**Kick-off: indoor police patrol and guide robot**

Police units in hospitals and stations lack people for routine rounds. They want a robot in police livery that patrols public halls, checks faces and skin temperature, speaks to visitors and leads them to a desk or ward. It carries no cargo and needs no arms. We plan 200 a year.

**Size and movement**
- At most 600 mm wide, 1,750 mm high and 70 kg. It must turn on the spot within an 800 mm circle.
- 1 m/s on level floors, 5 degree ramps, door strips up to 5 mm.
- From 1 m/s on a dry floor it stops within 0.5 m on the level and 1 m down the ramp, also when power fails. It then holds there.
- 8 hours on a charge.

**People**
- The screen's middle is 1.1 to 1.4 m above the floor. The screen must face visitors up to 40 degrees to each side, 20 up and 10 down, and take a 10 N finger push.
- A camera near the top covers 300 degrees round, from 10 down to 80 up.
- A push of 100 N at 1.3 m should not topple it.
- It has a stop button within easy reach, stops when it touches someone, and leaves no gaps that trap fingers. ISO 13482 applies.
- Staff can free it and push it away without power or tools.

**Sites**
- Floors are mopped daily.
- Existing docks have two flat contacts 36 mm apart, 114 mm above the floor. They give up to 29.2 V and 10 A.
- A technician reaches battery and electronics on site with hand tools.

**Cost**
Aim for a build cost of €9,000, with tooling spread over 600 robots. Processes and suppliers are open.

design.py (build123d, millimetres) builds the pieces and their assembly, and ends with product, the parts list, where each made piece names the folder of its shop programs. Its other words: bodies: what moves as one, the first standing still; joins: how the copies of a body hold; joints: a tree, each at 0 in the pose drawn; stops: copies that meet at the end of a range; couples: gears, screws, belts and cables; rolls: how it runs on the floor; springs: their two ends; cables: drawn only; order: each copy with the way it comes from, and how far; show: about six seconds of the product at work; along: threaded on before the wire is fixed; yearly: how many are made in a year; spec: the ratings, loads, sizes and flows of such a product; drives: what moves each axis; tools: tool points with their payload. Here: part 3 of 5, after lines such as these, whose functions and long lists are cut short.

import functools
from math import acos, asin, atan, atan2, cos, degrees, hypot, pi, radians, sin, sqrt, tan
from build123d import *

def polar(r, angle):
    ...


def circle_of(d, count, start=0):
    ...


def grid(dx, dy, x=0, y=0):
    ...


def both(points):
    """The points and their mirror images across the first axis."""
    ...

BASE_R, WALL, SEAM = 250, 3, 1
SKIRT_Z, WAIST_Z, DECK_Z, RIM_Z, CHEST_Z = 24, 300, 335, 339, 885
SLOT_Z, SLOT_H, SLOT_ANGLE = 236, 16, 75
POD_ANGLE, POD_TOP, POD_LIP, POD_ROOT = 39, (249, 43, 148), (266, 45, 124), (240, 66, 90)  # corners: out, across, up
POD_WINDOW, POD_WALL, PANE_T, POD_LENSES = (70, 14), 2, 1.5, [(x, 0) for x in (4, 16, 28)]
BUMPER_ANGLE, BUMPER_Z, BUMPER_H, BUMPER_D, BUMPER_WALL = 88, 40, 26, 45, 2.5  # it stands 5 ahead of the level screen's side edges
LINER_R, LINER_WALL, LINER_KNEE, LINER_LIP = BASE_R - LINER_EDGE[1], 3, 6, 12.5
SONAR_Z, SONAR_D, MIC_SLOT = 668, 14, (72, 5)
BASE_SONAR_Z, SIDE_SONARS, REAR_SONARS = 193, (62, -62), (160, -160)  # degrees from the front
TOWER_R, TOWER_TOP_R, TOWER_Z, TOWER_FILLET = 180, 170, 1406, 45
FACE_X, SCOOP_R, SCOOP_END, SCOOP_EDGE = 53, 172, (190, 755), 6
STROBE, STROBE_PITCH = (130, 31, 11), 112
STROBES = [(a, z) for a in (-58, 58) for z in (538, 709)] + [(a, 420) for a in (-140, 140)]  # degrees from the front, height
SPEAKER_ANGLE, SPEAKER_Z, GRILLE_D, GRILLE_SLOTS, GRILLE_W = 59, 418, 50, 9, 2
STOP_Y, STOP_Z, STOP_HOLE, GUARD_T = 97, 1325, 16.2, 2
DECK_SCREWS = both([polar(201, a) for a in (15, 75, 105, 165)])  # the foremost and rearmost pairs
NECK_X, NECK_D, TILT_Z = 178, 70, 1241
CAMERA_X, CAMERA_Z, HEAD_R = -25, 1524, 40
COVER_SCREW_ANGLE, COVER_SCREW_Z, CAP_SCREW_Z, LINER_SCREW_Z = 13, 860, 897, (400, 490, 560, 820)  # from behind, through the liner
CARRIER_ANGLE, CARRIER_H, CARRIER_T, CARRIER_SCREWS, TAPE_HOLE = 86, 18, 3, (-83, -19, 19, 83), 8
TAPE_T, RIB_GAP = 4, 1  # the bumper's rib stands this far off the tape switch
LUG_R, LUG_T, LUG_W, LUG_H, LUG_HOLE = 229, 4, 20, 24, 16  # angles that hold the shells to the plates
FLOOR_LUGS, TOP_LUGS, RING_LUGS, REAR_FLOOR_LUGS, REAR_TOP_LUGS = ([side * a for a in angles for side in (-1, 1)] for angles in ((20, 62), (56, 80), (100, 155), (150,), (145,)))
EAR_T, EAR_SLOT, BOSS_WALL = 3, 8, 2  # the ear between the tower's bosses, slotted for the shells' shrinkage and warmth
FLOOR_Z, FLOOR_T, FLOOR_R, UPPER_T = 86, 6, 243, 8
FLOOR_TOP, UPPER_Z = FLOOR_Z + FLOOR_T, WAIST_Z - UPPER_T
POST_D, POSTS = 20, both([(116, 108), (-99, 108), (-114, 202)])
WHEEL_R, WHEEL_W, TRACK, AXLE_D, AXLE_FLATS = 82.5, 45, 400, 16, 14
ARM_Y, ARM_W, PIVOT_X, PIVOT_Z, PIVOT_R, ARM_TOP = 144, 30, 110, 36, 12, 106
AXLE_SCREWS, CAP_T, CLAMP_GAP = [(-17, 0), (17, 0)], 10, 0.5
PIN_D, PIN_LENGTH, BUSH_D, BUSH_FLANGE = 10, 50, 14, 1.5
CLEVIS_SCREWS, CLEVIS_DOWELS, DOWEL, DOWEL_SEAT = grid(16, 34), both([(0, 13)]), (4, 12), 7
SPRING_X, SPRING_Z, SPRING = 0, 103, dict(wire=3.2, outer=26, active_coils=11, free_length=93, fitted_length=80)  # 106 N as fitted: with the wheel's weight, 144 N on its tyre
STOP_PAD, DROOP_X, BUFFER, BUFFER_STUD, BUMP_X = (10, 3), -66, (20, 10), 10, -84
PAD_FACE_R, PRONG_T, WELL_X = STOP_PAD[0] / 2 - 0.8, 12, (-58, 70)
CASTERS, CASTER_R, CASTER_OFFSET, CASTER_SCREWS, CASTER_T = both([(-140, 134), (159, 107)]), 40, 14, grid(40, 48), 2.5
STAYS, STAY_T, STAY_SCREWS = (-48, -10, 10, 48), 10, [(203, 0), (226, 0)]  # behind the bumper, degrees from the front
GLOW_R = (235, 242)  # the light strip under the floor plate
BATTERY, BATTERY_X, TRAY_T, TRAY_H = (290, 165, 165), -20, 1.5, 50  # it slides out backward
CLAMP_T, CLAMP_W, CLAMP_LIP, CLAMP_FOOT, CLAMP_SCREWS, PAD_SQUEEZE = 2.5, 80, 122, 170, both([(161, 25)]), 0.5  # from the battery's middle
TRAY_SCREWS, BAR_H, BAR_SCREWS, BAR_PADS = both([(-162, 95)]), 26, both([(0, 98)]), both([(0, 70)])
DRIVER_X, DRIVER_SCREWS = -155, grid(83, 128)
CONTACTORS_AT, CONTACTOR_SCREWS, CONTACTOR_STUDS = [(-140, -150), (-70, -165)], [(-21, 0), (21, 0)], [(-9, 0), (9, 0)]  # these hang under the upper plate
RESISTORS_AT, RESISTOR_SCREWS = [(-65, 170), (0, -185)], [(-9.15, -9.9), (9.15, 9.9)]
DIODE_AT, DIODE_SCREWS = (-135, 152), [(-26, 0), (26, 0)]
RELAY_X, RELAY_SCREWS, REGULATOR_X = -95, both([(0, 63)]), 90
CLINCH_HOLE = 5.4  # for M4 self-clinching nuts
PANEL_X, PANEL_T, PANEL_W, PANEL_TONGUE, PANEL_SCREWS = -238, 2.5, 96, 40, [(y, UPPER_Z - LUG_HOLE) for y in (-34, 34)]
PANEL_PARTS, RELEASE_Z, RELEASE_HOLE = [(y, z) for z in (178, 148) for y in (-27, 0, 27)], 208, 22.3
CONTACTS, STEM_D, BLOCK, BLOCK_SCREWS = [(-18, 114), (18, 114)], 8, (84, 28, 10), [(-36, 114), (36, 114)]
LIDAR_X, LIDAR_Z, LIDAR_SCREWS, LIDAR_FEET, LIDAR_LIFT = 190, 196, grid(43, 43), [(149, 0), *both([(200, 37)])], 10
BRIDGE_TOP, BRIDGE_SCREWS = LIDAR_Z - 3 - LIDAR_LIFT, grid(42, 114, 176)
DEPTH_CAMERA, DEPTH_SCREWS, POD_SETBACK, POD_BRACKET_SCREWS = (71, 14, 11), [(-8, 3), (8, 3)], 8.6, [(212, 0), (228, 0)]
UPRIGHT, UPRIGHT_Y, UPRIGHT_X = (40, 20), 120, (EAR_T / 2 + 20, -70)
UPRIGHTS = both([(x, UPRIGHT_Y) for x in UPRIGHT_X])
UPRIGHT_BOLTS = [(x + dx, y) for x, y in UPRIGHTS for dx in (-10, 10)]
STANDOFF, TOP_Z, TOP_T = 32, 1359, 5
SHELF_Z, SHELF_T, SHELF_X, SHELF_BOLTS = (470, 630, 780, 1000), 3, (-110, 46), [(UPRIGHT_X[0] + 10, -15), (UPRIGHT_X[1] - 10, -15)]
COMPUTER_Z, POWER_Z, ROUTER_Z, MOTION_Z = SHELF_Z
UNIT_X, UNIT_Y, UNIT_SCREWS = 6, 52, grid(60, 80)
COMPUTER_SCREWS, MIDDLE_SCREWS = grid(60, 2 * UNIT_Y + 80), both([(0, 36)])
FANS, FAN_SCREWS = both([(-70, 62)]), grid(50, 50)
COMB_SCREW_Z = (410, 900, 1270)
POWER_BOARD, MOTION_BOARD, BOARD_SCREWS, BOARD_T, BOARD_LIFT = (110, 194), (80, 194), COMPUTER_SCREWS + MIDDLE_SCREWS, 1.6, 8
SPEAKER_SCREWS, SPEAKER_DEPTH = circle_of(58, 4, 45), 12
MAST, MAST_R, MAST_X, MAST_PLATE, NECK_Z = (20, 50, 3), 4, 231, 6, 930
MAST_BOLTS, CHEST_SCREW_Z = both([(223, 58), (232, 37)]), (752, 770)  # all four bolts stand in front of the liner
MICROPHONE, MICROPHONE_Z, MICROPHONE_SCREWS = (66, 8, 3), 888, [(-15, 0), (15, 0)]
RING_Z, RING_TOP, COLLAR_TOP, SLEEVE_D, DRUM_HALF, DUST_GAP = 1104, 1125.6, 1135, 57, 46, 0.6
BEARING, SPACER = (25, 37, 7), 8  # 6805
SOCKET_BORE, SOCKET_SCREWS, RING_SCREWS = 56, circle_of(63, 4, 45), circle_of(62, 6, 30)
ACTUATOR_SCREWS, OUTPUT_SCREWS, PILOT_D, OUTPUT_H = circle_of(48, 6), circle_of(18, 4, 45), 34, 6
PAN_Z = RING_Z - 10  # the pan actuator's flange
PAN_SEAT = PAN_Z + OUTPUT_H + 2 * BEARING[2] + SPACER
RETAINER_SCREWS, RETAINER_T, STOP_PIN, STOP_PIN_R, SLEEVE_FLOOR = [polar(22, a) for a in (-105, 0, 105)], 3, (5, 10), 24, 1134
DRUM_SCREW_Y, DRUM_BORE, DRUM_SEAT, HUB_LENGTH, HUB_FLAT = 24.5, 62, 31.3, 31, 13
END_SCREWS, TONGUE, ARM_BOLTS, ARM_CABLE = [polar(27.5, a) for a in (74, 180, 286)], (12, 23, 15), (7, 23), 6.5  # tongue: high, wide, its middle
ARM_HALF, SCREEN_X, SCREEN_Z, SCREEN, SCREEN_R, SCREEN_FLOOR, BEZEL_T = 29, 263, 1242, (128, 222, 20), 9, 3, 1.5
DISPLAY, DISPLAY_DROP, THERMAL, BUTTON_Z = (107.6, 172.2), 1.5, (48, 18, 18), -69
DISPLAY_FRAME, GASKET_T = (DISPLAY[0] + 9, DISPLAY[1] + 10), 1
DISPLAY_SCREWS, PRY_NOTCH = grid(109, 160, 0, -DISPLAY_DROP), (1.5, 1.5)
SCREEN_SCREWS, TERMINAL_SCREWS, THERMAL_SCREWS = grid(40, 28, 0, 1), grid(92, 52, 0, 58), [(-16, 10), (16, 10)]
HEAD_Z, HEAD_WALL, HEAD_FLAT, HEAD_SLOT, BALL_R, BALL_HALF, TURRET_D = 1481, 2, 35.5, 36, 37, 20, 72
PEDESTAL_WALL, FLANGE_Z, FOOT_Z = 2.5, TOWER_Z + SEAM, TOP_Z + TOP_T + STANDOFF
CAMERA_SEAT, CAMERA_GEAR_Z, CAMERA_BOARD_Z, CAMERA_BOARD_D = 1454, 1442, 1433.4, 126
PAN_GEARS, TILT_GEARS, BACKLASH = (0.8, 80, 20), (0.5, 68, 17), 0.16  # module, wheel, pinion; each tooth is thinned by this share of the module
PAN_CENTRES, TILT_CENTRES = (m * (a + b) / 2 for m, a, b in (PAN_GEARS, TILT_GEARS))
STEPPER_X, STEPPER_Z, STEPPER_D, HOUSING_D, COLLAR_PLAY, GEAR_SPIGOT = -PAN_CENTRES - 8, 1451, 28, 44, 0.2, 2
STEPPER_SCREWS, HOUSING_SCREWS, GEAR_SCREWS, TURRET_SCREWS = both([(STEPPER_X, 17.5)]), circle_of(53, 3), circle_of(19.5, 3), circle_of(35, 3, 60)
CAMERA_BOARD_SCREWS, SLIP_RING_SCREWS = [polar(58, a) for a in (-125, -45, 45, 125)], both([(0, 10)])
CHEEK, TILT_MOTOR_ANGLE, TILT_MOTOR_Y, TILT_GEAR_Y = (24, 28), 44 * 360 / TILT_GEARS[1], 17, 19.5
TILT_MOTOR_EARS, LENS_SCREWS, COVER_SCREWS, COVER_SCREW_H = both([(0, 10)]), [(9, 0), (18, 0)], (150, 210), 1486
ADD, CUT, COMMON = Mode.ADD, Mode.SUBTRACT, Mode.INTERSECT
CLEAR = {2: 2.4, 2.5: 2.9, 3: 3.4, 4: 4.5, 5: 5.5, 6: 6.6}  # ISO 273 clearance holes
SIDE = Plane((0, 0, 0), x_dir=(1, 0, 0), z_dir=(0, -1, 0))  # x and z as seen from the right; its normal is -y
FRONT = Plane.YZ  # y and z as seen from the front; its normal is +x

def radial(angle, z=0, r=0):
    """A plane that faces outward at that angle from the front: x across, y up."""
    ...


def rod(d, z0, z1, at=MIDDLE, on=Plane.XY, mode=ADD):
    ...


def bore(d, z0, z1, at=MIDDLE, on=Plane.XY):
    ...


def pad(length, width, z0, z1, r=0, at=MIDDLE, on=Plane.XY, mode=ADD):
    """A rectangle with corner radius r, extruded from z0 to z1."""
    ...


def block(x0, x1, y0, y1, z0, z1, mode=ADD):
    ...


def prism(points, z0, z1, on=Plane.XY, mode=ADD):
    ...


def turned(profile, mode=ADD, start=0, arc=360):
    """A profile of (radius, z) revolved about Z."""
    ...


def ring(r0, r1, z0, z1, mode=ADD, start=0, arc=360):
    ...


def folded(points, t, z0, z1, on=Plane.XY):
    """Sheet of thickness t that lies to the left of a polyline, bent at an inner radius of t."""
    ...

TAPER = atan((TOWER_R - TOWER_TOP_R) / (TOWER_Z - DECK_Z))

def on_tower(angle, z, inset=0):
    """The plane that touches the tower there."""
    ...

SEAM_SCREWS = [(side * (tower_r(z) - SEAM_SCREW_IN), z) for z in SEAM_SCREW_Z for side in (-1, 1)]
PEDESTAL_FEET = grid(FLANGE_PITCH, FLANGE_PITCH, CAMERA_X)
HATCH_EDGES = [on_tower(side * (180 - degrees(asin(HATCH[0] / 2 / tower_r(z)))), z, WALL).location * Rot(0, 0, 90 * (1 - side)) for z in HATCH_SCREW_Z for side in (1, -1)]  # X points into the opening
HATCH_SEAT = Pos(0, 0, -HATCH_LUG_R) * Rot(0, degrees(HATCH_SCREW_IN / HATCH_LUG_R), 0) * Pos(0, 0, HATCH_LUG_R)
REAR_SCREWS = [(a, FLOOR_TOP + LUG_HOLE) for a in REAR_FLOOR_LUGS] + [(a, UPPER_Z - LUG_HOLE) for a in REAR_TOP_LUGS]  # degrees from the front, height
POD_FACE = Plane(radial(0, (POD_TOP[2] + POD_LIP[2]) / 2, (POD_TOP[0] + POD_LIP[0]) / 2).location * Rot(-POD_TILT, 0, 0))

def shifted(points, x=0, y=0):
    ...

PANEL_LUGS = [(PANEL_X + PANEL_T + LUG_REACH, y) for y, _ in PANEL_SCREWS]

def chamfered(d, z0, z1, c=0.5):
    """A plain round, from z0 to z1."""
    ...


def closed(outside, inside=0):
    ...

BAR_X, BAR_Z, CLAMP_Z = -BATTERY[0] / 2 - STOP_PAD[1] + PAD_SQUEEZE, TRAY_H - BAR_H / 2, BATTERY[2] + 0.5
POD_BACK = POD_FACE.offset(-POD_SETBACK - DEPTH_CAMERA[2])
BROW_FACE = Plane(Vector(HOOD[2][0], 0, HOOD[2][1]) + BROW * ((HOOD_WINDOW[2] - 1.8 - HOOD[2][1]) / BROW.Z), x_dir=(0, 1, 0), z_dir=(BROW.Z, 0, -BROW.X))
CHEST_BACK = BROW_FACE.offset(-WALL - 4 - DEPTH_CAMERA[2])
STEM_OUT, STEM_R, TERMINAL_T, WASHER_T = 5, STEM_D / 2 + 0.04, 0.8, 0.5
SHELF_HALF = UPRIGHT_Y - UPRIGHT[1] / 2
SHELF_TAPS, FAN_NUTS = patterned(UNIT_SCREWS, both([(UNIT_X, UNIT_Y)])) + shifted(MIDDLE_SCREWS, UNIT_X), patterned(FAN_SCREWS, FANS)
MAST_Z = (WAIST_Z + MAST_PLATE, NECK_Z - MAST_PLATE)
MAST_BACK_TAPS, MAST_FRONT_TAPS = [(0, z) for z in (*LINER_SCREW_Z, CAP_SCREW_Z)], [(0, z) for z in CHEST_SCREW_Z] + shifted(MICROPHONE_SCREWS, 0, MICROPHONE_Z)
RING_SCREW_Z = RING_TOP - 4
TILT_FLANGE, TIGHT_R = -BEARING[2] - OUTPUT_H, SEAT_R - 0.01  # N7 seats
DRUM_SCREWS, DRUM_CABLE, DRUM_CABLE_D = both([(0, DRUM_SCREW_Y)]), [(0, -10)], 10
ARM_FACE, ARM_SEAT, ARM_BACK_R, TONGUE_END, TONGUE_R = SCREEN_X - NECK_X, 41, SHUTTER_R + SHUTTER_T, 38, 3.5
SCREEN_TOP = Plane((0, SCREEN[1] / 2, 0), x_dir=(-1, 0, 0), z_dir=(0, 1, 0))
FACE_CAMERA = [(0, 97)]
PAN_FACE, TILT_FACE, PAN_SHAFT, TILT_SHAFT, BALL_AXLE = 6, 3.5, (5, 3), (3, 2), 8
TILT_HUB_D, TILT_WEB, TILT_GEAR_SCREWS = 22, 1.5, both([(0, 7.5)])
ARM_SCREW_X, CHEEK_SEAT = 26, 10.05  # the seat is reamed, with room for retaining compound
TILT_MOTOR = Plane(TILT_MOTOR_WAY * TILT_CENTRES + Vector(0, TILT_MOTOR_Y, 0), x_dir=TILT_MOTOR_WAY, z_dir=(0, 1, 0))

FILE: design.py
# ---------------------------------------------------------------- circuit boards
def make_power_board():
    with BuildPart() as part:
        pad(*POWER_BOARD, 0, BOARD_T)
        bore(3.2, 0, BOARD_T, BOARD_SCREWS)
    return part.part


def make_motion_board():
    with BuildPart() as part:
        pad(*MOTION_BOARD, 0, BOARD_T)
        bore(3.2, 0, BOARD_T, BOARD_SCREWS)
    return part.part


def make_camera_board():
    with BuildPart() as part:
        rod(CAMERA_BOARD_D, 0, BOARD_T)
        bore(3.2, 0, BOARD_T, CAMERA_BOARD_SCREWS)
        bore(2.2, 0, BOARD_T, SLIP_RING_SCREWS)
        bore(8, 0, BOARD_T)
    return part.part


# ---------------------------------------------------------------- bought: standard parts
def hexagon(flats, z0, z1, mode=ADD):
    prism(circle_of(flats / cos(radians(30)), 6), z0, z1, mode=mode)


@functools.cache
def make_screw(standard, d, length):
    head, high = {"ISO4762": ({3: 5.5, 4: 7, 5: 8.5, 6: 10}.get(d), d), "ISO7380": (min(1.9 * d, 10.5), 0.55 * d), "ISO7045": (1.6 * d + 0.8, 0.8 * d), "TAPPING": (1.9 * d, 0.83 * d),
                  "ISO10642": (2.24 * d, -0.62 * d)}[standard]
    crown = [(head / 2, 0.9 * high), (0.45 * head, high)] if standard == "ISO4762" else [(head / 2, 0.2 * high), (0.42 * head, 0.6 * high), (0.25 * head, high)]
    tip = [(0.1 * d, -length), (d / 2, 0.8 * d - length)] if standard == "TAPPING" else [(0.38 * d, -length), (d / 2, 0.12 * d - length)]
    with BuildPart() as part:
        if standard == "ISO10642":
            turned(closed([*tip, (d / 2, high), (head / 2, 0)]))
            hexagon(0.67 * d, 0.7 * high, 0, CUT)
        else:
            turned(closed([*tip, (d / 2, 0), (head / 2, 0), *crown]))
            hexagon(0.7 * d, 0.45 * high, high, CUT)
    return part.part


def make_nut(d, flats, high):
    with BuildPart() as part:
        hexagon(flats, 0, high)
        bore(d, 0, high)
    return part.part


def make_insert(d, length):
    with BuildPart() as part:
        ring(d / 2, d / 2 + 0.5, -length, 0)
    return part.part


def make_clinch_nut():
    with BuildPart() as part:
        turned(closed([(CLINCH_HOLE / 2, -0.9), (CLINCH_HOLE / 2, 0), (3.95, 0), (3.95, 2)], 2))
    return part.part


def make_o_ring(inside, cord):
    with BuildPart() as part:
        Torus((inside + cord) / 2, cord / 2)
    return part.part


STANDOFF_STUD = 6


def standoff_floor(d, length):
    """Where the female thread ends: a short standoff keeps 3 mm of body over its stud."""
    return max(length - 2.5 * d + 1, 3)


def make_standoff(d, flats, length):
    with BuildPart() as part:
        hexagon(flats, 0, length)
        rod(d, -STANDOFF_STUD, 0)
        bore(d, standoff_floor(d, length), length)
    return part.part


def make_slot_nut():
    """Its sprung ball keeps it where it is set in the slot."""
    with BuildPart() as part:
        prism([(-2.95, -0.8), (-2.95, -1.8), (-5, -1.8), (-5, -3.4), (-3, -5.4), (3, -5.4), (5, -3.4), (5, -1.8), (2.95, -1.8), (2.95, -0.8)], -6, 6, FRONT)
        rod(2, -6, -5, [(4.3, 0)])
        bore(5, -6, 0)
    return part.part


SMALL_BEARING = (3, 10, 4)  # 623


def make_inner_ring(size):
    with BuildPart() as part:
        ring(size[0] / 2, size[0] / 2 + 0.158 * (size[1] - size[0]), 0, size[2])
    return part.part


def make_outer_ring(size):
    inner, seal = (size[0] / 2 + k * (size[1] - size[0]) for k in (0.163, 0.36))
    with BuildPart() as part:
        ring(seal, size[1] / 2, 0, size[2])
        ring(inner, seal, 0.3, size[2] - 0.3)
    return part.part


def make_clip(groove, outside, thick):
    with BuildPart() as part:
        ring(groove / 2, outside / 2, 0, thick)
        block(0, outside, -0.41 * groove, 0.41 * groove, 0, thick, CUT)
    return part.part


def make_spring_washer():
    with BuildPart() as part:
        ring(2.15, 4.5, 0, WASHER_T)
    return part.part


def make_dowel(d, length):
    with BuildPart() as part:
        turned(closed(chamfered(d, 0, length, d / 10)))
    return part.part


def make_stop_pad():
    with BuildPart() as part:
        turned(closed([(PAD_FACE_R, -STOP_PAD[1]), (STOP_PAD[0] / 2, 0)]))
    return part.part


def make_buffer():
    with BuildPart() as part:
        turned(closed([(BUFFER[0] / 2, -BUFFER[1]), (BUFFER[0] / 2, 0), (3, 0), (3, BUFFER_STUD - 0.7), (2.3, BUFFER_STUD)]))
    return part.part


def make_grommet(hole, thick):
    r = hole / 2
    with BuildPart() as part:
        turned(closed([(r - 0.3, -2.5), (r + 0.4, 0), (r, 0), (r, thick), (r + 1.5, thick), (r + 1, thick + 1.5)], r - 2))
    return part.part


def make_blanking_plug():
    with BuildPart() as part:
        turned(closed([(3.6, -3.5), (4.02, -2.5), (4.02, 0), (5, 0), (4.5, 0.5)]))
    return part.part


def make_ring_terminal():
    with BuildPart() as part:
        rod(9, 0, TERMINAL_T)
        block(0, 7, -1.5, 1.5, 0, TERMINAL_T)
        rod(4, 0, 10, [(7, 0)])
        bore(4.3, 0, 1)
    return part.part


COUPLER = (24, 9, 7)


def make_lead_coupler():
    """A latching plug in its socket."""
    with BuildPart() as part:
        block(-COUPLER[0] / 2, 4, -COUPLER[1] / 2, COUPLER[1] / 2, 0, COUPLER[2])
        block(4, COUPLER[0] / 2, -3.1, 3.1, 1.5, COUPLER[2] - 1.5)
        block(4, 9, -1, 1, 2, COUPLER[2] - 0.5)
    return part.part


# ---------------------------------------------------------------- bought: running gear
HUB_D, AXLE_END = 128, ARM_Y - ARM_W / 2 - TRACK / 2
LEVER_AT, LEVER_R, CABLE_STOP = AXLE_END + ARM_W + 8.5, 75, 30  # along the axle; out to the cable's eye; from there to the stop of its casing


def make_hub_stator():
    """Its brake stands between arm and wheel; the release lever points up, along X, between two stops for a cable's casing."""
    with BuildPart() as part:
        rod(AXLE_D, AXLE_END, 20)
        rod(104, -13, 13)
        for side in (-1, 1):
            block(side * AXLE_FLATS / 2, side * 10, -10, 10, AXLE_END, AXLE_END + ARM_W + 1, CUT)
        rod(70, AXLE_END + ARM_W + 1, -WHEEL_W / 2 - 0.5)
        pad(50, 10, LEVER_AT - 1.5, LEVER_AT + 1.5, 5, [(LEVER_R - 20, 0)])
        pad(LEVER_R, 6, LEVER_AT - 3, LEVER_AT + 3, 2, both([(LEVER_R / 2 + 5, CABLE_STOP - 3)]))
        bore(2, -CABLE_STOP, CABLE_STOP, [(LEVER_R, LEVER_AT)], SIDE)
    return part.part


def make_hub_rotor():
    half = WHEEL_W / 2
    with BuildPart() as part:
        turned([(AXLE_D / 2 + 0.05, -half), (HUB_D / 2, -half), (HUB_D / 2, half), (55, half), (50, half - 2), (22, half - 2), (20, half), (0, half), (0, 20.5),
                (AXLE_D / 2 + 0.05, 20.5), (AXLE_D / 2 + 0.05, 14), (53, 14), (53, -14), (AXLE_D / 2 + 0.05, -14)])
    return part.part


def make_tyre():
    with BuildPart() as part:
        turned([(HUB_D / 2, -WHEEL_W / 2), (WHEEL_R, -WHEEL_W / 2, 10), (WHEEL_R, WHEEL_W / 2, 10), (HUB_D / 2, WHEEL_W / 2)])
    return part.part


CASTER_W, CASTER_PLATE = 30, (56, 64)

def make_caster_fork():
    """Its axle lies outboard of the middle of its plate."""
    under = FLOOR_Z - CASTER_T
    leg = [(26, under), (-16, under), (CASTER_OFFSET - 9, CASTER_R - 9, 8), (CASTER_OFFSET + 9, CASTER_R - 9, 8)]
    with BuildPart() as part:
        pad(*CASTER_PLATE, under, FLOOR_Z, 8)
        for side in (-1, 1):
            prism(leg, side * (CASTER_W / 2 + 0.5), side * (CASTER_W / 2 + 0.5 + CASTER_T), SIDE)
        rod(8, -CASTER_W / 2 - 4, CASTER_W / 2 + 4, [(CASTER_OFFSET, CASTER_R)], SIDE)
        bore(CLEAR[6], under, FLOOR_Z, CASTER_SCREWS)
    return part.part


def make_caster_wheel():
    half, root = CASTER_W / 2, CASTER_R - 14
    with BuildPart() as part:
        turned([(4.05, -half), (CASTER_R, -half, 6), (CASTER_R, -1, 6), (root, -1), (root, 1), (CASTER_R, 1, 6), (CASTER_R, half, 6), (4.05, half)])
    return part.part


BATTERY_PLUG, HANDLE = (56, 20, 12, 132), (110, 30, 104)  # on its rear face: wide, high, deep, height; wide, deep, height


def make_battery():
    back = -BATTERY[0] / 2
    with BuildPart() as part:
        pad(*BATTERY[:2], 0, BATTERY[2], 6)
        chamfer(part.edges().filter_by(Plane.XY), 3)
        pad(*BATTERY_PLUG[:2], back - BATTERY_PLUG[2], back, 2, [(0, BATTERY_PLUG[3])], FRONT)
        folded([(back, HANDLE[0] / 2), (back - HANDLE[1], HANDLE[0] / 2), (back - HANDLE[1], -HANDLE[0] / 2), (back, -HANDLE[0] / 2)], 6, HANDLE[2] - 7, HANDLE[2] + 7)
    return part.part


DRIVER, DRIVER_PORT = (97, 116, 31), (9, 18)  # its terminal blocks: how far they stand out, and their height


def make_servo_driver():
    out, z = DRIVER_PORT
    with BuildPart() as part:
        pad(DRIVER[0], DRIVER[1] + 24, 0, 3, 3)
        pad(*DRIVER[:2], 3, DRIVER[2], 2)
        pad(68, DRIVER[1] + 2 * out, z - 5, z + 5, 1)
        pad(2 * out, 96, z - 5, z + 5, 1, [(DRIVER[0] / 2, 0)])
        bore(CLEAR[4], 0, 3, DRIVER_SCREWS)
    return part.part


CONTACTOR_H, CONTACTOR_PLUG = 60, (0, -9)


def make_contactor():
    with BuildPart() as part:
        pad(54, 16, 0, 2, 8)
        rod(32, 0, CONTACTOR_H - 10)
        rod(6, 0, CONTACTOR_H, CONTACTOR_STUDS)
        pad(9, 5, 0, CONTACTOR_H, 1, [CONTACTOR_PLUG])
        bore(CLEAR[4], 0, 2, CONTACTOR_SCREWS)
    return part.part


RELAY, DIODE = (99, 114, 22.5), (42, 40, 18)


def make_safety_relay():
    with BuildPart() as part:
        pad(16, RELAY[1] + 24, 0, 3, 4)
        pad(*RELAY[:2], 0, RELAY[2], 3)
        bore(CLEAR[4], 0, 3, RELAY_SCREWS)
    return part.part


def make_charge_diode():
    with BuildPart() as part:
        pad(DIODE[0] + 20, DIODE[1], 0, 2, 3)
        pad(*DIODE[:2], 2, DIODE[2], 2)
        bore(CLEAR[4], 0, 2, DIODE_SCREWS)
    return part.part


RESISTOR_TAG = (23, 8.5)


def make_resistor():
    with BuildPart() as part:
        pad(27.3, 28, 0, 2)
        pad(27.3, 13.6, 2, 14.8)
        pad(51, 4, RESISTOR_TAG[1] - 1, RESISTOR_TAG[1], 2)
        bore(3.2, 0, 2, RESISTOR_SCREWS)
    return part.part


PANEL_THREAD, PANEL_BODY = 16, 30  # M16 x 1


def panel_unit(head):
    """What stands out of the panel, on a threaded body with its terminals."""
    with BuildPart() as part:
        turned(closed([(7, -PANEL_BODY), (7, -14), (PANEL_THREAD / 2, -14), (PANEL_THREAD / 2, 0), *head]))
    return part.part


def make_panel_button():
    return panel_unit([(9.5, 0), (9.5, 1.5), (8.5, 2.5), (6, 2.5), (6, 4)])


def make_dock_receiver():
    return panel_unit([(9.5, 0), (9.5, 2), (7, 2), (7, 9, 4), (2, 10)])


def make_fuse_holder():
    return panel_unit([(9.5, 0), (9.5, 2), (7.5, 2), (7, 8)])


def make_charge_socket():
    return panel_unit([(9.5, 0), (9.5, 2), (8, 2), (8, 7), (6.5, 7), (6.5, 1)])


def make_stop_button():
    return panel_unit([(9.5, 0), (9.5, 3), (6, 3), (6, 7), (14, 7), (14, 14, 3), (7, 15.5)])


RELEASE_THREAD, RELEASE_OUTLET = 22, 22  # M22 x 1; how far behind the panel's face its two cables leave


def make_brake_release():
    """A quarter turn of its wing draws both cables 12 mm and opens two contacts; a detent holds it at either end."""
    with BuildPart() as part:
        turned(closed([(10, -PANEL_BODY), (10, -14), (RELEASE_THREAD / 2, -14), (RELEASE_THREAD / 2, 0), (14, 0), (14, 2), (9, 3)]))
        pad(38, 7, 3, 12, 3.5)
    return part.part


def make_lidar():
    with BuildPart() as part:
        pad(55.5, 55.5, 0, 26, 6)
        turned(closed([(25, 26), (25, 49), (23, 51)]))
        bore(3, 0, 6, LIDAR_SCREWS)
    return part.part


def make_depth_camera():
    with BuildPart() as part:
        pad(*DEPTH_CAMERA[:2], 0, DEPTH_CAMERA[2], 3)
        bore(6, DEPTH_CAMERA[2] - 1, DEPTH_CAMERA[2], [(-POD_LENSES[-1][0], 0), *POD_LENSES])
        bore(3, 0, 4.5, DEPTH_SCREWS)
    return part.part


SONAR_LENGTH = 12


def make_sonar():
    """Its lead plugs into a keyed socket in its back."""
    with BuildPart() as part:
        turned(closed([(SONAR_D / 2 + 0.4, -SONAR_LENGTH), (SONAR_D / 2 + 0.4, -0.5), (SONAR_D / 2, 0)]))
        pad(8, 4.5, -SONAR_LENGTH, 1 - SONAR_LENGTH, mode=CUT)
    return part.part


def make_microphone_array():
    with BuildPart() as part:
        pad(*MICROPHONE[:2], 0, MICROPHONE[2], 1)
        bore(1.5, MICROPHONE[2] - 1, MICROPHONE[2], [(x, 0) for x in (-27, -9, 9, 27)])
        bore(CLEAR[3], 0, MICROPHONE[2], MICROPHONE_SCREWS)
    return part.part


TAPE_ARC, GLOW_ARC = 162, 116


def make_tape_switch():
    with BuildPart() as part:
        ring(BASE_R + CARRIER_T, BASE_R + CARRIER_T + TAPE_T, BUMPER_Z - 6, BUMPER_Z + 6, start=-TAPE_ARC / 2, arc=TAPE_ARC)
    return part.part


def make_floor_light():
    with BuildPart() as part:
        ring(*GLOW_R, FLOOR_Z - 6, FLOOR_Z, start=-GLOW_ARC / 2, arc=GLOW_ARC)
    return part.part


COMPUTER, UNIT = (80, 168, 100), (72, 68, 28)


def make_computer():
    with BuildPart() as part:
        pad(COMPUTER[0], COMPUTER[1] + 26, 0, 2, 3)
        pad(*COMPUTER[:2], 2, COMPUTER[2], 3)
        pad(COMPUTER[0] + 2, 5, COMPUTER[2] - 22, COMPUTER[2], at=[(0, y) for y in range(-72, 73, 9)], mode=CUT)
        bore(CLEAR[3], 0, 2, COMPUTER_SCREWS)
    return part.part


def make_unit():
    """The case of the network switch, the amplifier and the regulator."""
    with BuildPart() as part:
        pad(UNIT[0], UNIT[1] + 22, 0, 2, 3)
        pad(*UNIT[:2], 2, UNIT[2], 2)
        bore(CLEAR[3], 0, 2, UNIT_SCREWS)
    return part.part


def make_router():
    with BuildPart() as part:
        add(make_unit())
        rod(9, UNIT[2], UNIT[2] + 110, grid(52, 48))
    return part.part


FAN = (60, 60, 25)


def make_fan():
    with BuildPart() as part:
        pad(*FAN[:2], 0, FAN[2], 4)
        ring(13, 28.5, 0, FAN[2], CUT)
        for k in range(7):
            ring(12, 29, 8, 11, start=k * 360 / 7, arc=22)
        bore(CLEAR[4], 0, FAN[2], FAN_SCREWS)
    return part.part


STROBE_WINDOW, STROBE_SEAT, STROBE_ENDS = (19, 98), 5, both([(0, STROBE_PITCH / 2)])


def make_strobe_body():
    length, width, high = STROBE
    with BuildPart() as part:
        pad(width, length, -1, high - 3, width / 2)
        fillet(part.edges().group_by(Axis.Z)[-1], 3.5)
        bore(2 * TOWER_R, -length, length, [(0, -TOWER_R)], SIDE)
        pad(*STROBE_WINDOW, 2, high, 5, mode=CUT)
        bore(CLEAR[3], -2, high, STROBE_ENDS)
        bore(6.5, STROBE_SEAT, high, STROBE_ENDS)
    return part.part


def make_strobe_reflector():
    with BuildPart() as part:
        pad(*STROBE_WINDOW, 2, STROBE[2] - 4, 5)
        with Locations(*[(0, 15 * k - 37.5, STROBE[2] - 4) for k in range(6)]):
            Cone(2, 6.8, 4, align=(Align.CENTER, Align.CENTER, Align.MAX), mode=CUT)
    return part.part


def make_strobe_lens():
    with BuildPart() as part:
        pad(*STROBE_WINDOW, STROBE[2] - 4, STROBE[2], 5)
        fillet(part.edges().group_by(Axis.Z)[-1], 2.5)
    return part.part


def make_speaker():
    with BuildPart() as part:
        turned([(0, -24), (18, -24), (18, -12), (25, -2), (32, -2), (32, 0), (24, 0), (7, -8), (0, -6)])
        bore(2.6, -2, 0, SPEAKER_SCREWS)
    return part.part


# ---------------------------------------------------------------- bought: neck, screen and camera
ACTUATOR_FLANGE, ACTUATOR_LENGTH, ACTUATOR_SOCKETS, ACTUATOR_SOCKET_END = 4, 32, (150, 270), -13


def make_actuator_case():
    """The lobe is the solenoid that lifts its brake, and the two blocks are its sockets for supply and CAN, in and out."""
    with BuildPart() as part:
        turned([(4, -ACTUATOR_LENGTH), (21, -ACTUATOR_LENGTH), (21, -ACTUATOR_FLANGE), (27, -ACTUATOR_FLANGE), (27, 0), (PILOT_D / 2 - 0.01, 0), (PILOT_D / 2 - 0.01, 2), (14.05, 2), (14.05, -6), (4, -6)])
        rod(12, -ACTUATOR_LENGTH, -ACTUATOR_FLANGE, [polar(20.5, 30)])
        for angle in ACTUATOR_SOCKETS:
            pad(8, -ACTUATOR_SOCKET_END - ACTUATOR_FLANGE, 20, 26.5, on=radial(angle, (ACTUATOR_SOCKET_END - ACTUATOR_FLANGE) / 2))
        bore(CLEAR[3], -ACTUATOR_FLANGE, 0, ACTUATOR_SCREWS)
    return part.part


def make_actuator_output():
    with BuildPart() as part:
        ring(4, 14, -5.95, OUTPUT_H)
        bore(3, OUTPUT_H - 8, OUTPUT_H, OUTPUT_SCREWS)
    return part.part


GLASS_BACK, TERMINAL_TOP, THERMAL_SEAT = SCREEN[2] - 6.5, SCREEN_FLOOR + 5, 12


def make_display():
    """Four posts on its steel back stand on the housing's floor."""
    with BuildPart() as part:
        pad(*DISPLAY_FRAME, GLASS_BACK, SCREEN[2] - BEZEL_T - GASKET_T, 1, [(0, -DISPLAY_DROP)])
        pad(*DISPLAY, GLASS_BACK, SCREEN[2], 0.5, [(0, -DISPLAY_DROP)])
        rod(6, SCREEN_FLOOR, GLASS_BACK, DISPLAY_SCREWS)
        bore(3, SCREEN_FLOOR, SCREEN_FLOOR + 7, DISPLAY_SCREWS)
    return part.part


def make_terminal_board():
    """ but for its camera."""
    with BuildPart() as part:
        pad(100, 76, TERMINAL_TOP - BOARD_T, TERMINAL_TOP, 3, [(0, 64)])
        rod(6, SCREEN_FLOOR, TERMINAL_TOP, TERMINAL_SCREWS)
        pad(50, 36, TERMINAL_TOP, TERMINAL_TOP + 3, 1, [(0, 58)])
        pad(8, 8, TERMINAL_TOP, SCREEN[2] - BEZEL_T - 0.2, 1, FACE_CAMERA)
        bore(CLEAR[3], SCREEN_FLOOR, TERMINAL_TOP, TERMINAL_SCREWS)
    return part.part


def make_thermal_sensor():
    with BuildPart() as part:
        pad(*THERMAL[:2], 0, THERMAL[2], 2, [(0, 10)])
        bore(7, -10 - THERMAL[1] / 2, -9 - THERMAL[1] / 2, [(0, THERMAL[2] / 2)], SIDE)
        bore(CLEAR[3], 0, THERMAL[2], THERMAL_SCREWS)
        bore(6.2, THERMAL_SEAT, THERMAL[2], THERMAL_SCREWS)
    return part.part


def make_side_button():
    with BuildPart() as part:
        turned(closed([(3.47, -5), (3.47, 0), (4.5, 0), (4.5, 1), (3.5, 1.5)]))
    return part.part


def flatted(shaft, z0, flats_from, z1):
    """A shaft with two flats."""
    rod(shaft[0], z0, z1)
    for side in (-1, 1):
        block(-shaft[0], shaft[0], side * shaft[1] / 2, side * shaft[0], flats_from, z1, CUT)


def make_pan_stepper():
    with BuildPart() as part:
        rod(STEPPER_D, 0, 18.5, [(STEPPER_X, 0)])
        pad(7, 42, 0, 0.8, 3.5, [(STEPPER_X, 0)])
        rod(9, -1.5, 0, [(-PAN_CENTRES, 0)])
        bore(PAN_SHAFT[0] + 0.06, -1.5, 6, [(-PAN_CENTRES, 0)])
        bore(CLEAR[3], 0, 0.8, STEPPER_SCREWS)
    return part.part


def make_pan_shaft():
    with BuildPart() as part:
        flatted(PAN_SHAFT, STEPPER_Z - CAMERA_GEAR_Z + 5.95, PAN_FACE, 0)
    return part.part


def make_tilt_stepper():
    with BuildPart() as part:
        rod(15, -14, 0)
        pad(5, 25, -2, 0, 2.5)
        bore(TILT_SHAFT[0] + 0.06, -5, 0)
        bore(2, -2, 0, TILT_MOTOR_EARS)
    return part.part


def make_tilt_shaft():
    with BuildPart() as part:
        flatted(TILT_SHAFT, -4.95, TILT_GEAR_Y - TILT_MOTOR_Y, TILT_GEAR_Y - TILT_MOTOR_Y + TILT_FACE)
    return part.part


SLIP_RING_TOP = 30


def make_slip_ring_stator():
    with BuildPart() as part:
        rod(24, 0, 3)
        rod(12.5, 0, SLIP_RING_TOP)
        bore(7, 8, SLIP_RING_TOP)
        bore(2, 0, 3, SLIP_RING_SCREWS)
    return part.part


def make_slip_ring_rotor():
    top = HEAD_Z - CAMERA_BOARD_Z - BOARD_T
    with BuildPart() as part:
        rod(6.9, 8.05, SLIP_RING_TOP + 2)
        rod(6.4, SLIP_RING_TOP, top + 1.5)
        for side in (-1, 1):
            block(-5, 5, side * 2.05, side * 5, top - 2, top + 2, CUT)
    return part.part


def make_lens_block():
    with BuildPart() as part:
        pad(26, 26, -2, 24, 2, on=FRONT)
        rod(24, 24, BALL_R - 2.5, on=FRONT)
        bore(18, BALL_R - 3.5, BALL_R, on=FRONT)
        bore(2, 9, 13, LENS_SCREWS, SIDE)
    return part.part


# ---------------------------------------------------------------- where the pieces sit; of a pair, the left one comes first
HOME, FLIP, SIDES = [Location()], Rot(180, 0, 0), (1, -1)


def spots(at, z=0, on=Plane.XY, flip=False):
    """Places over a plane. A screw points into the plane, or out of it if flipped."""
    return [on.location * Pos(x, y, z) * Rot(180 * flip, 0, 0) for x, y in at]


def each(frames, places):
    return [frame * place for frame in frames for place in places]


def swung(angles, x=0, z=0):
    return [Rot(0, 0, a) * Pos(x, 0, z) for a in angles]


def facing(origin, way, x=(1, 0, 0)):
    return Plane(origin, x_dir=x, z_dir=way).location


def seam_bosses(way):
    return [facing((way * EAR_T / 2, y, z), (way, 0, 0), (0, y / abs(y) * cos(TAPER), sin(TAPER))) for y, z in SEAM_SCREWS]


ARMS, HUBS = [Pos(0, s * ARM_Y, 0) for s in SIDES], [facing((0, s * TRACK / 2, WHEEL_R), (0, s, 0), (0, 0, 1)) for s in SIDES]
HANGERS = each(ARMS, [Pos(PIVOT_X, 0, FLOOR_Z) * FLIP])
PIVOTS, FORKS = [facing((PIVOT_X, s * ARM_Y, PIVOT_Z), (0, s, 0)) for s in SIDES], [Pos(x, y) * Rot(0, 0, 180 * (x < 0)) for x, y in CASTERS]
SPRING_AT = [(SPRING_X, s * ARM_Y) for s in SIDES]
PANEL = Plane((PANEL_X, 0, 0), x_dir=(0, -1, 0), z_dir=(-1, 0, 0))
PODS, COVER_ANGLES = swung([s * POD_ANGLE for s in SIDES]), [s * COVER_SCREW_ANGLE for s in SIDES]
SHELF_SLOTS = [facing((x, s * SHELF_HALF, z + dz), (0, -s, 0), (0, 0, 1)) for z in SHELF_Z for s in SIDES for x, dz in SHELF_BOLTS]
COMB_SLOTS = [facing((EAR_T / 2, s * UPRIGHT_Y, z), (-1, 0, 0), (0, 0, 1)) for s in SIDES for z in COMB_SCREW_Z]
UNITS = [Pos(UNIT_X, UNIT_Y, ROUTER_Z), Pos(UNIT_X, -UNIT_Y, ROUTER_Z), Pos(UNIT_X, 0, WAIST_Z), Pos(REGULATOR_X, 0, WAIST_Z)]
MOTION_AT, POWER_AT, RELAY_AT = Pos(UNIT_X, 0, MOTION_Z), Pos(UNIT_X, 0, POWER_Z), Pos(RELAY_X, 0, WAIST_Z)
LAMPS, SPEAKERS = [on_tower(*at).location for at in STROBES], [on_tower(s * SPEAKER_ANGLE, SPEAKER_Z, SPEAKER_DEPTH).location for s in SIDES]
STOP_AT, NECK, CAMERA, HEAD = facing((FACE_X, STOP_Y, STOP_Z), (1, 0, 0), (0, 1, 0)), Pos(NECK_X, 0, 0), Pos(CAMERA_X, 0, 0), Pos(CAMERA_X, 0, CAMERA_Z)
DRUM, TERMINAL = facing((NECK_X, 0, TILT_Z), (0, 1, 0)), facing((SCREEN_X, 0, SCREEN_Z), (1, 0, 0), (0, 1, 0))
ACTUATORS = [NECK * Pos(0, 0, PAN_Z), DRUM * Pos(0, 0, TILT_FLANGE)]
BEARINGS = [*each([NECK], [Pos(0, 0, z) for z in (PAN_Z + OUTPUT_H, PAN_SEAT - BEARING[2])]), *each([DRUM], [Pos(0, 0, z) for z in (-BEARING[2], HUB_LENGTH)]),
            *each([CAMERA], [Pos(0, 0, z) for z in (CAMERA_SEAT, CAMERA_SEAT + BEARING[2])])]
AXLES = [HEAD * facing((0, s * CHEEK[0], 0), (0, s, 0)) for s in SIDES]
PAN_PINION_AT, SLIP_RING_AT = CAMERA * Pos(-PAN_CENTRES, 0, CAMERA_GEAR_Z) * Rot(0, 0, 180 / PAN_GEARS[2]), CAMERA * Pos(0, 0, CAMERA_BOARD_Z + BOARD_T)
BEHIND_LINER = [radial(a, z, LINER_R).location * FLIP for z in (COVER_SCREW_Z, CAP_SCREW_Z) for a in COVER_ANGLES]
DEPTH_CAMERAS = [*each(PODS, [POD_BACK.location]), CHEST_BACK.location]
PANEL_UNITS = dict(zip(("Charge socket", "Main switch", "Fuse holder", "Charge fuse", "Dock receiver", "Reset button", "Stop button"), [*spots(PANEL_PARTS, 0, PANEL), STOP_AT * Pos(0, 0, GUARD_T)]))
RELEASE_AT = PANEL.location * Pos(0, RELEASE_Z, 0)
STEM_ENDS, HATCH_SEATS = spots(CONTACTS, -STEM_OUT, PANEL, True), each(HATCH_EDGES, [HATCH_SEAT])
SONARS = [*spots([(0, SONAR_Z)], BASE_R, FRONT), *[radial(a, BASE_SONAR_Z, BASE_R).location for a in SIDE_SONARS + REAR_SONARS]]
COUPLERS = [Pos(178, 0, FLOOR_Z) * FLIP, facing((NECK_X + 12, 0, PAN_Z - ACTUATOR_LENGTH), (0, 0, -1), (0, 1, 0))]  # the bumper's, under the floor plate; the screen's, on the pan actuator
BATTERY_AT, BAR_AT = Pos(BATTERY_X, 0, FLOOR_TOP + TRAY_T), facing((BATTERY_X + BAR_X, 0, FLOOR_TOP + BAR_Z), (-1, 0, 0), (0, 0, 1))
(DRIVER_AT, CHARGE_DIODE), CONTACTORS, RESISTORS = (spots(at, UPPER_Z, flip=True) for at in ([(DRIVER_X, 0), DIODE_AT], CONTACTORS_AT, RESISTORS_AT))
CAPS, PLUG_AT = [DRUM * Pos(0, 0, DRUM_HALF), DRUM * FLIP * Pos(0, 0, DRUM_HALF)], Pos(NECK_X, DRUM_SCREW_Y, TILT_Z + NECK_D / 2)
MICROPHONE_AT = FRONT.location * Pos(0, MICROPHONE_Z, MAST_X + MAST[0] / 2)

WHITE, BLACK, BARE, ANODISED, PLATED, MATT = "white paint", "black paint", "aluminium", "#19191b anodised aluminium", "zinc steel", "black plastic"
ALU, ALU_SHEET, STEEL, SHEET_STEEL, ACETAL = "aluminium 6061-T6", "aluminium 5052-H32", "mild steel S235", "steel DC01", "acetal (POM)"

MADE = {  # material, finish, places
    "Front shell": ("ABS", WHITE, HOME),
    "Rear ring": ("ABS", WHITE, HOME),
    "Chest cap": ("ABS", WHITE, HOME),
    "Liner": ("ABS", MATT, HOME),
    "Cap liner": ("ABS", MATT, HOME),
    "Neck collar": ("PA12", BLACK, HOME),
    "Edging": ("aluminium 6063-T6", ANODISED, HOME),
    "Deck front": ("ABS", WHITE, [Pos(0, 0, DECK_Z - WALL)]),
    "Deck rear": ("ABS", WHITE, [Pos(0, 0, DECK_Z - WALL)]),
    "Tower front": ("ABS", WHITE, HOME),
    "Tower rear": ("ABS", WHITE, HOME),
    "Hatch": ("ABS", WHITE, HOME),
    "Hatch lug": ("PA12", "white plastic", HATCH_EDGES),
    "Base front": ("ABS", WHITE, HOME),
    "Base rear": ("ABS", WHITE, HOME),
    "Lap strip": ("ABS", "white plastic", swung((90, -90))),
    "Pod": ("PA12", WHITE, PODS),
    "Pod window": ("acrylic", MATT, each(PODS, [POD_FACE.offset(-POD_WALL - PANE_T).location])),
    "Chest window": ("acrylic", MATT, [BROW_FACE.offset(-WALL - PANE_T).location]),
    "Slot plate": ("ABS", MATT, [Pos(0, 0, z) for z in (SLOT_Z - SLOT_H / 2 - WALL, SLOT_Z + SLOT_H / 2)]),
    "Bumper": ("rubber", "black rubber", HOME),
    "Bumper carrier": (SHEET_STEEL, PLATED, HOME),
    "Bumper stay": (STEEL, PLATED, swung(STAYS)),
    "Shell lug": (ALU_SHEET, BARE, swung(FLOOR_LUGS, LUG_R, FLOOR_TOP) + each(swung(TOP_LUGS, LUG_R, UPPER_Z), [FLIP])),
    "Rear lug": (ALU_SHEET, BARE, swung(REAR_FLOOR_LUGS, LUG_R, FLOOR_TOP) + each(swung(REAR_TOP_LUGS, LUG_R, UPPER_Z), [FLIP]) + each(spots(PANEL_LUGS, UPPER_Z), [Rot(0, 180, 0)])),
    "Ring lug": (ALU_SHEET, BARE, swung(TOP_LUGS + RING_LUGS, LUG_R, WAIST_Z)),
    "Shell boss": ("ABS", "white plastic", each(BEHIND_LINER, [FLIP * Pos(0, 0, LINER_WALL)])),
    "Front boss": ("ABS", "white plastic", seam_bosses(1)),
    "Rear boss": ("ABS", "white plastic", seam_bosses(-1)),
    "Speaker ring": ("PA12", "white plastic", SPEAKERS),
    "Stop guard": (SHEET_STEEL, BLACK, [STOP_AT]),
    "Floor plate": (STEEL, BLACK, [Pos(0, 0, FLOOR_Z)]),
    "Upper plate": (ALU, BARE, [Pos(0, 0, UPPER_Z)]),
    "Post": (ALU, BARE, spots(POSTS, FLOOR_TOP)),
    "Wheel arm": (ALU, BARE, ARMS),
    "Axle cap": (ALU, BARE, each(ARMS, [Pos(0, 0, WHEEL_R - AXLE_FLATS / 2 - CAP_T)])),
    "Clevis": (ALU, BARE, HANGERS),
    "Pivot pin": ("stainless steel 303", "stainless steel", each(PIVOTS, [Pos(0, 0, PIN_LENGTH / 2)])),
    "Pivot bush": ("phosphor bronze", "bronze", each(PIVOTS, [Pos(0, 0, ARM_W / 2), Pos(0, 0, -ARM_W / 2) * FLIP])),
    "Wheel spring": ("spring steel", PLATED, spots(SPRING_AT, SPRING_Z)),
    "Spring post": (ALU, BARE, spots(SPRING_AT, UPPER_Z)),
    "Battery tray": (SHEET_STEEL, PLATED, [Pos(BATTERY_X, 0, FLOOR_TOP)]),
    "Battery clamp": (SHEET_STEEL, PLATED, [BATTERY_AT]),
    "Battery bar": (SHEET_STEEL, PLATED, [BAR_AT]),
    "Lidar bridge": (SHEET_STEEL, BLACK, [Pos(0, 0, FLOOR_TOP)]),
    "Lidar plate": (ALU_SHEET, ANODISED, [Pos(0, 0, LIDAR_Z - 3)]),
    "Pod bracket": (SHEET_STEEL, PLATED, PODS),
    "Chest bracket": (SHEET_STEEL, PLATED, HOME),
    "Service panel": (SHEET_STEEL, BLACK, HOME),
    "Contact block": (ACETAL, MATT, spots([(0, CONTACTS[0][1])], 0, PANEL)),
    "Charging contact": ("brass C360", "nickel", spots(CONTACTS, BLOCK[2], PANEL)),
    "Upright": ("aluminium 6063-T6", BARE, spots(UPRIGHTS, WAIST_Z)),
    "Shelf": (ALU_SHEET, BARE, [Pos(0, 0, z) for z in SHELF_Z]),
    "Top plate": (ALU, BARE, [Pos(0, 0, TOP_Z)]),
    "Seam comb": (ALU_SHEET, BARE, [facing((-s * EAR_T / 2, 0, 0), (s, 0, 0), (0, s, 0)) for s in SIDES]),
    "Mast": (STEEL, BLACK, [Pos(MAST_X, 0, 0)]),
    "Mast foot": (STEEL, BLACK, [Pos(0, 0, WAIST_Z)]),
    "Mast head": (STEEL, BLACK, [Pos(NECK_X, 0, MAST_Z[1])]),
    "Neck socket": (ALU, ANODISED, [Pos(NECK_X, 0, NECK_Z)]),
    "Neck ring": (ALU, "#55585c anodised aluminium", ACTUATORS[:1]),
    "Outer spacer": (ALU, BARE, [BEARINGS[0] * Pos(0, 0, BEARING[2])]),
    "Inner spacer": (ALU, BARE, [BEARINGS[0] * Pos(0, 0, BEARING[2])]),
    "Bearing retainer": (SHEET_STEEL, PLATED, [Pos(NECK_X, 0, PAN_SEAT)]),
    "Neck sleeve": (ALU, ANODISED, [NECK]),
    "Drum": (ALU, ANODISED, [DRUM]),
    "Tilt hub": (ALU, BARE, [DRUM]),
    "Drum end": (ALU, BARE, [DRUM * Pos(0, 0, HUB_LENGTH)]),
    "Drum cap": (ACETAL, MATT, CAPS),
    "Drum plug": (ACETAL, MATT, [PLUG_AT]),
    "Arm tongue": (ALU, ANODISED, [Pos(NECK_X, 0, TILT_Z)]),
    "Shutter": (ALU_SHEET, ANODISED, [facing((NECK_X, TONGUE[2], TILT_Z), (0, -1, 0))]),
    "Screen arm": (ALU, ANODISED, [Pos(NECK_X, 0, TILT_Z)]),
    "Screen housing": (ALU, ANODISED, [TERMINAL]),
    "Bezel": ("acrylic", MATT, [TERMINAL * Pos(0, 0, SCREEN[2] - BEZEL_T)]),
    "Display gasket": ("foam", "black rubber", [TERMINAL * Pos(0, -DISPLAY_DROP, SCREEN[2] - BEZEL_T - GASKET_T)]),
    "Pedestal": ("ABS", MATT, [CAMERA]),
    "Camera bearing housing": (ALU, BARE, [CAMERA * Pos(0, 0, CAMERA_SEAT)]),
    "Camera spindle": (ALU, BARE, [CAMERA]),
    "Pan gear": (ACETAL, "white plastic", [CAMERA * Pos(0, 0, CAMERA_GEAR_Z)]),
    "Pan pinion": ("brass C360", "brass", [PAN_PINION_AT]),
    "Tilt gear": (ACETAL, MATT, [HEAD * facing((0, TILT_GEAR_Y, 0), (0, 1, 0))]),
    "Tilt pinion": ("brass C360", "brass", [HEAD * TILT_MOTOR.offset(TILT_GEAR_Y - TILT_MOTOR_Y).location]),
    "Camera yoke": ("PA12", BLACK, [HEAD]),
    "Camera cover": ("PA12", "#85888c paint", [HEAD]),
    "Camera ball": ("PA12", BLACK, [HEAD]),
    "Rotor arm": (SHEET_STEEL, PLATED, [CAMERA * Pos(0, 0, HEAD_Z)]),
    "Power board": ("FR4", "green plastic", [POWER_AT * Pos(0, 0, BOARD_LIFT)]),
    "Motion board": ("FR4", "green plastic", [MOTION_AT * Pos(0, 0, BOARD_LIFT)]),
    "Camera board": ("FR4", "green plastic", [CAMERA * Pos(0, 0, CAMERA_BOARD_Z)]),
}

SCREWS = {  # standard, diameter, length, places; those that go into metal, but for the contacts', are bought with a thread-locking patch
    "Caster screw": ("ISO7380", 6, 8, each(FORKS, spots(CASTER_SCREWS, FLOOR_Z - CASTER_T, flip=True))),
    "Clevis screw": ("ISO4762", 6, 16, each(HANGERS, spots(CLEVIS_SCREWS, -FLOOR_T, flip=True))),
    "Stay screw": ("ISO4762", 5, 16, each(swung(STAYS), spots(STAY_SCREWS, FLOOR_TOP))),
    "Axle screw": ("ISO4762", 6, 20, each(ARMS, spots(AXLE_SCREWS, WHEEL_R - AXLE_FLATS / 2 - CAP_T, flip=True))),
    "Post foot screw": ("ISO4762", 6, 20, spots(POSTS, FLOOR_Z, flip=True)),
    "Post head screw": ("ISO4762", 6, 20, spots(POSTS, WAIST_Z)),
    "Spring post screw": ("ISO4762", 6, 20, spots(SPRING_AT, WAIST_Z)),
    "Clamp screw": ("ISO4762", 5, 10, each([BATTERY_AT], spots(CLAMP_SCREWS, CLAMP_T))),
    "Tray screw": ("ISO7380", 5, 6, each([BATTERY_AT], spots(TRAY_SCREWS))),
    "Bar screw": ("ISO4762", 4, 10, each([BAR_AT], spots(BAR_SCREWS, CLAMP_T))),
    "Driver screw": ("ISO4762", 4, 10, each([DRIVER_AT], spots(DRIVER_SCREWS, 3))),
    "Relay screw": ("ISO4762", 4, 10, each([RELAY_AT], spots(RELAY_SCREWS, 3))),
    "Resistor screw": ("ISO4762", 3, 8, each(RESISTORS, spots(RESISTOR_SCREWS, 2))),
    "Contactor screw": ("ISO7380", 4, 8, each(CONTACTORS, spots(CONTACTOR_SCREWS, 2))),
    "Diode screw": ("ISO7380", 4, 8, each([CHARGE_DIODE], spots(DIODE_SCREWS, 2))),
    "Panel screw": ("ISO7380", 4, 8, spots(PANEL_SCREWS, 0, PANEL)),
    "Block screw": ("ISO4762", 4, 12, spots(BLOCK_SCREWS, -PANEL_T, PANEL, True)),
    "Contact screw": ("ISO4762", 4, 8, each(STEM_ENDS, [Pos(0, 0, TERMINAL_T + WASHER_T)])),
    "Bridge screw": ("ISO7380", 4, 8, spots(BRIDGE_SCREWS, FLOOR_TOP + 2)),
    "Lidar plate screw": ("ISO7380", 4, 8, spots(LIDAR_FEET, LIDAR_Z)),
    "Lidar screw": ("ISO7380", 3, 8, spots(shifted(LIDAR_SCREWS, LIDAR_X), LIDAR_Z - 3, flip=True)),
    "Pod bracket screw": ("ISO7380", 4, 6, each(PODS, spots(POD_BRACKET_SCREWS, FLOOR_TOP + 1.5))),
    "Depth camera screw": ("ISO7380", 3, 5, each(DEPTH_CAMERAS, spots(DEPTH_SCREWS, -1.5, flip=True))),
    "Carrier screw": ("ISO7380", 3, 5, [radial(a, BUMPER_Z, BASE_R - WALL - 0.02).location * FLIP for a in CARRIER_SCREWS]),
    "Floor lug screw": ("ISO4762", 4, 10, each(swung(FLOOR_LUGS + REAR_FLOOR_LUGS, LUG_R, FLOOR_Z), [FLIP])),
    "Top lug screw": ("ISO4762", 4, 12, swung(REAR_TOP_LUGS, LUG_R, WAIST_Z) + spots(PANEL_LUGS, WAIST_Z)),
    "Front shell screw": ("ISO4762", 4, 16, swung(TOP_LUGS, LUG_R, WAIST_Z + LUG_T)),
    "Rear ring screw": ("ISO4762", 4, 12, swung(RING_LUGS, LUG_R, WAIST_Z + LUG_T)),
    "Rear shell screw": ("ISO7380", 4, 8, [radial(a, z, BASE_R).location for a, z in REAR_SCREWS]),
    "Upright foot screw": ("ISO4762", 6, 20, spots(UPRIGHT_BOLTS, UPPER_Z, flip=True)),
    "Upright head screw": ("ISO4762", 6, 16, spots(UPRIGHT_BOLTS, TOP_Z + TOP_T)),
    "Shelf screw": ("ISO7380", 5, 8, each(SHELF_SLOTS, [Pos(0, 0, SHELF_T)])),
    "Comb screw": ("ISO7380", 5, 8, each(COMB_SLOTS, [Pos(0, 0, EAR_T)])),
    "Deck screw": ("ISO7380", 4, 8, spots(DECK_SCREWS, DECK_Z)),
    "Board screw": ("ISO7380", 3, 6, each([POWER_AT, MOTION_AT], spots(BOARD_SCREWS, BOARD_LIFT + BOARD_T))),
    "Unit screw": ("ISO7380", 3, 5, spots(shifted(COMPUTER_SCREWS, UNIT_X), COMPUTER_Z + 2) + each(UNITS, spots(UNIT_SCREWS, 2))),
    "Fan screw": ("ISO4762", 4, 30, spots(FAN_NUTS, MOTION_Z + FAN[2])),
    "Seam screw": ("ISO4762", 4, 12, spots(SEAM_SCREWS, -EAR_T / 2 - 2.5, FRONT, True)),
    "Hatch screw": ("ISO7380", 4, 10, each(HATCH_SEATS, [Pos(0, 0, WALL + 0.14)])),
    "Strobe screw": ("ISO7045", 3, 12, each(LAMPS, spots(STROBE_ENDS, STROBE_SEAT))),
    "Speaker screw": ("TAPPING", 2.2, 6.5, each(SPEAKERS, spots(SPEAKER_SCREWS, -2, flip=True))),
    "Mast screw": ("ISO4762", 6, 14, spots(MAST_BOLTS, MAST_Z[0])),
    "Liner screw": ("ISO7380", 3, 6, spots(MAST_BACK_TAPS, LINER_R - 0.03, FRONT, True)),
    "Microphone screw": ("ISO7380", 3, 6, each([MICROPHONE_AT], spots(MICROPHONE_SCREWS, MICROPHONE[2]))),
    "Chest bracket screw": ("ISO7380", 3, 5, spots([(0, z) for z in CHEST_SCREW_Z], MAST_X + MAST[0] / 2 + 1.5, FRONT)),
    "Cover screw": ("ISO7380", 4, 12, each(BEHIND_LINER, [Pos(0, 0, 0.03)])),
    "Socket screw": ("ISO4762", 4, 16, each([NECK], spots(SOCKET_SCREWS, MAST_Z[1], flip=True))),
    "Ring screw": ("ISO4762", 3, 25, each([NECK], spots(RING_SCREWS, RING_SCREW_Z))),
    "Actuator screw": ("ISO4762", 3, 10, each(ACTUATORS, spots(ACTUATOR_SCREWS, -ACTUATOR_FLANGE, flip=True))),
    "Retainer screw": ("ISO10642", 3, 8, each([NECK], spots(RETAINER_SCREWS, PAN_SEAT + RETAINER_T))),
    "Sleeve screw": ("ISO4762", 3, 40, each([NECK], spots(OUTPUT_SCREWS, SLEEVE_FLOOR))),
    "Drum screw": ("ISO4762", 4, 12, each([NECK], spots(DRUM_SCREWS, TILT_Z - DRUM_SEAT))),
    "Hub screw": ("ISO4762", 3, 50, each([DRUM], spots(OUTPUT_SCREWS, HUB_LENGTH + BEARING[2]))),
    "Drum end screw": ("ISO4762", 3, 12, each([DRUM], spots(END_SCREWS, HUB_LENGTH + 5))),
    "Arm screw": ("ISO4762", 4, 35, spots([(y, TILT_Z) for y in ARM_BOLTS], NECK_X + ARM_SEAT, FRONT)),
    "Screen screw": ("ISO7380", 4, 10, each([TERMINAL], spots(SCREEN_SCREWS, SCREEN_FLOOR))),
    "Terminal screw": ("ISO7380", 3, 8, each([TERMINAL], spots(TERMINAL_SCREWS, TERMINAL_TOP))),
    "Thermal screw": ("ISO7380", 3, 16, each([TERMINAL], spots(THERMAL_SCREWS, THERMAL_SEAT, SCREEN_TOP))),
    "Display screw": ("ISO7380", 3, 8, each([TERMINAL], spots(DISPLAY_SCREWS, flip=True))),
    "Pedestal screw": ("ISO7380", 4, 20, spots(PEDESTAL_FEET, FLANGE_Z + PEDESTAL_WALL)),
    "Housing screw": ("TAPPING", 2.9, 9.5, each([CAMERA], spots(HOUSING_SCREWS, CAMERA_SEAT - 2, flip=True))),
    "Stepper screw": ("TAPPING", 2.9, 9.5, each([CAMERA], spots(STEPPER_SCREWS, STEPPER_Z, flip=True))),
    "Camera board screw": ("TAPPING", 2.9, 9.5, each([CAMERA], spots(CAMERA_BOARD_SCREWS, CAMERA_BOARD_Z, flip=True))),
    "Gear screw": ("ISO4762", 3, 16, each([CAMERA], spots(GEAR_SCREWS, CAMERA_GEAR_Z, flip=True))),
    "Slip ring screw": ("ISO7045", 2, 5, each([CAMERA], spots(SLIP_RING_SCREWS, CAMERA_BOARD_Z, flip=True))),
    "Turret screw": ("ISO7380", 3, 8, each([CAMERA], spots(TURRET_SCREWS, HEAD_Z))),
    "Rotor arm screw": ("TAPPING", 2.2, 6.5, each([CAMERA], spots([(ARM_SCREW_X, 0)], HEAD_Z + 1))),
    "Tilt motor screw": ("ISO7045", 2, 14, each([HEAD], spots(TILT_MOTOR_EARS, CHEEK[1] - TILT_MOTOR_Y, TILT_MOTOR))),
    "Tilt gear screw": ("TAPPING", 2.2, 6.5, each(MADE["Tilt gear"][-1], spots(TILT_GEAR_SCREWS, TILT_WEB))),
    "Ball screw": ("ISO7380", 3, 8, each(AXLES, [Pos(0, 0, SMALL_BEARING[2])])),
    "Lens screw": ("ISO7045", 2, 6, each([HEAD], spots(LENS_SCREWS, 16, SIDE))),
    "Dome screw": ("TAPPING", 2.2, 6.5, each([CAMERA], [radial(a, COVER_SCREW_H, HEAD_R).location for a in COVER_SCREWS])),
}
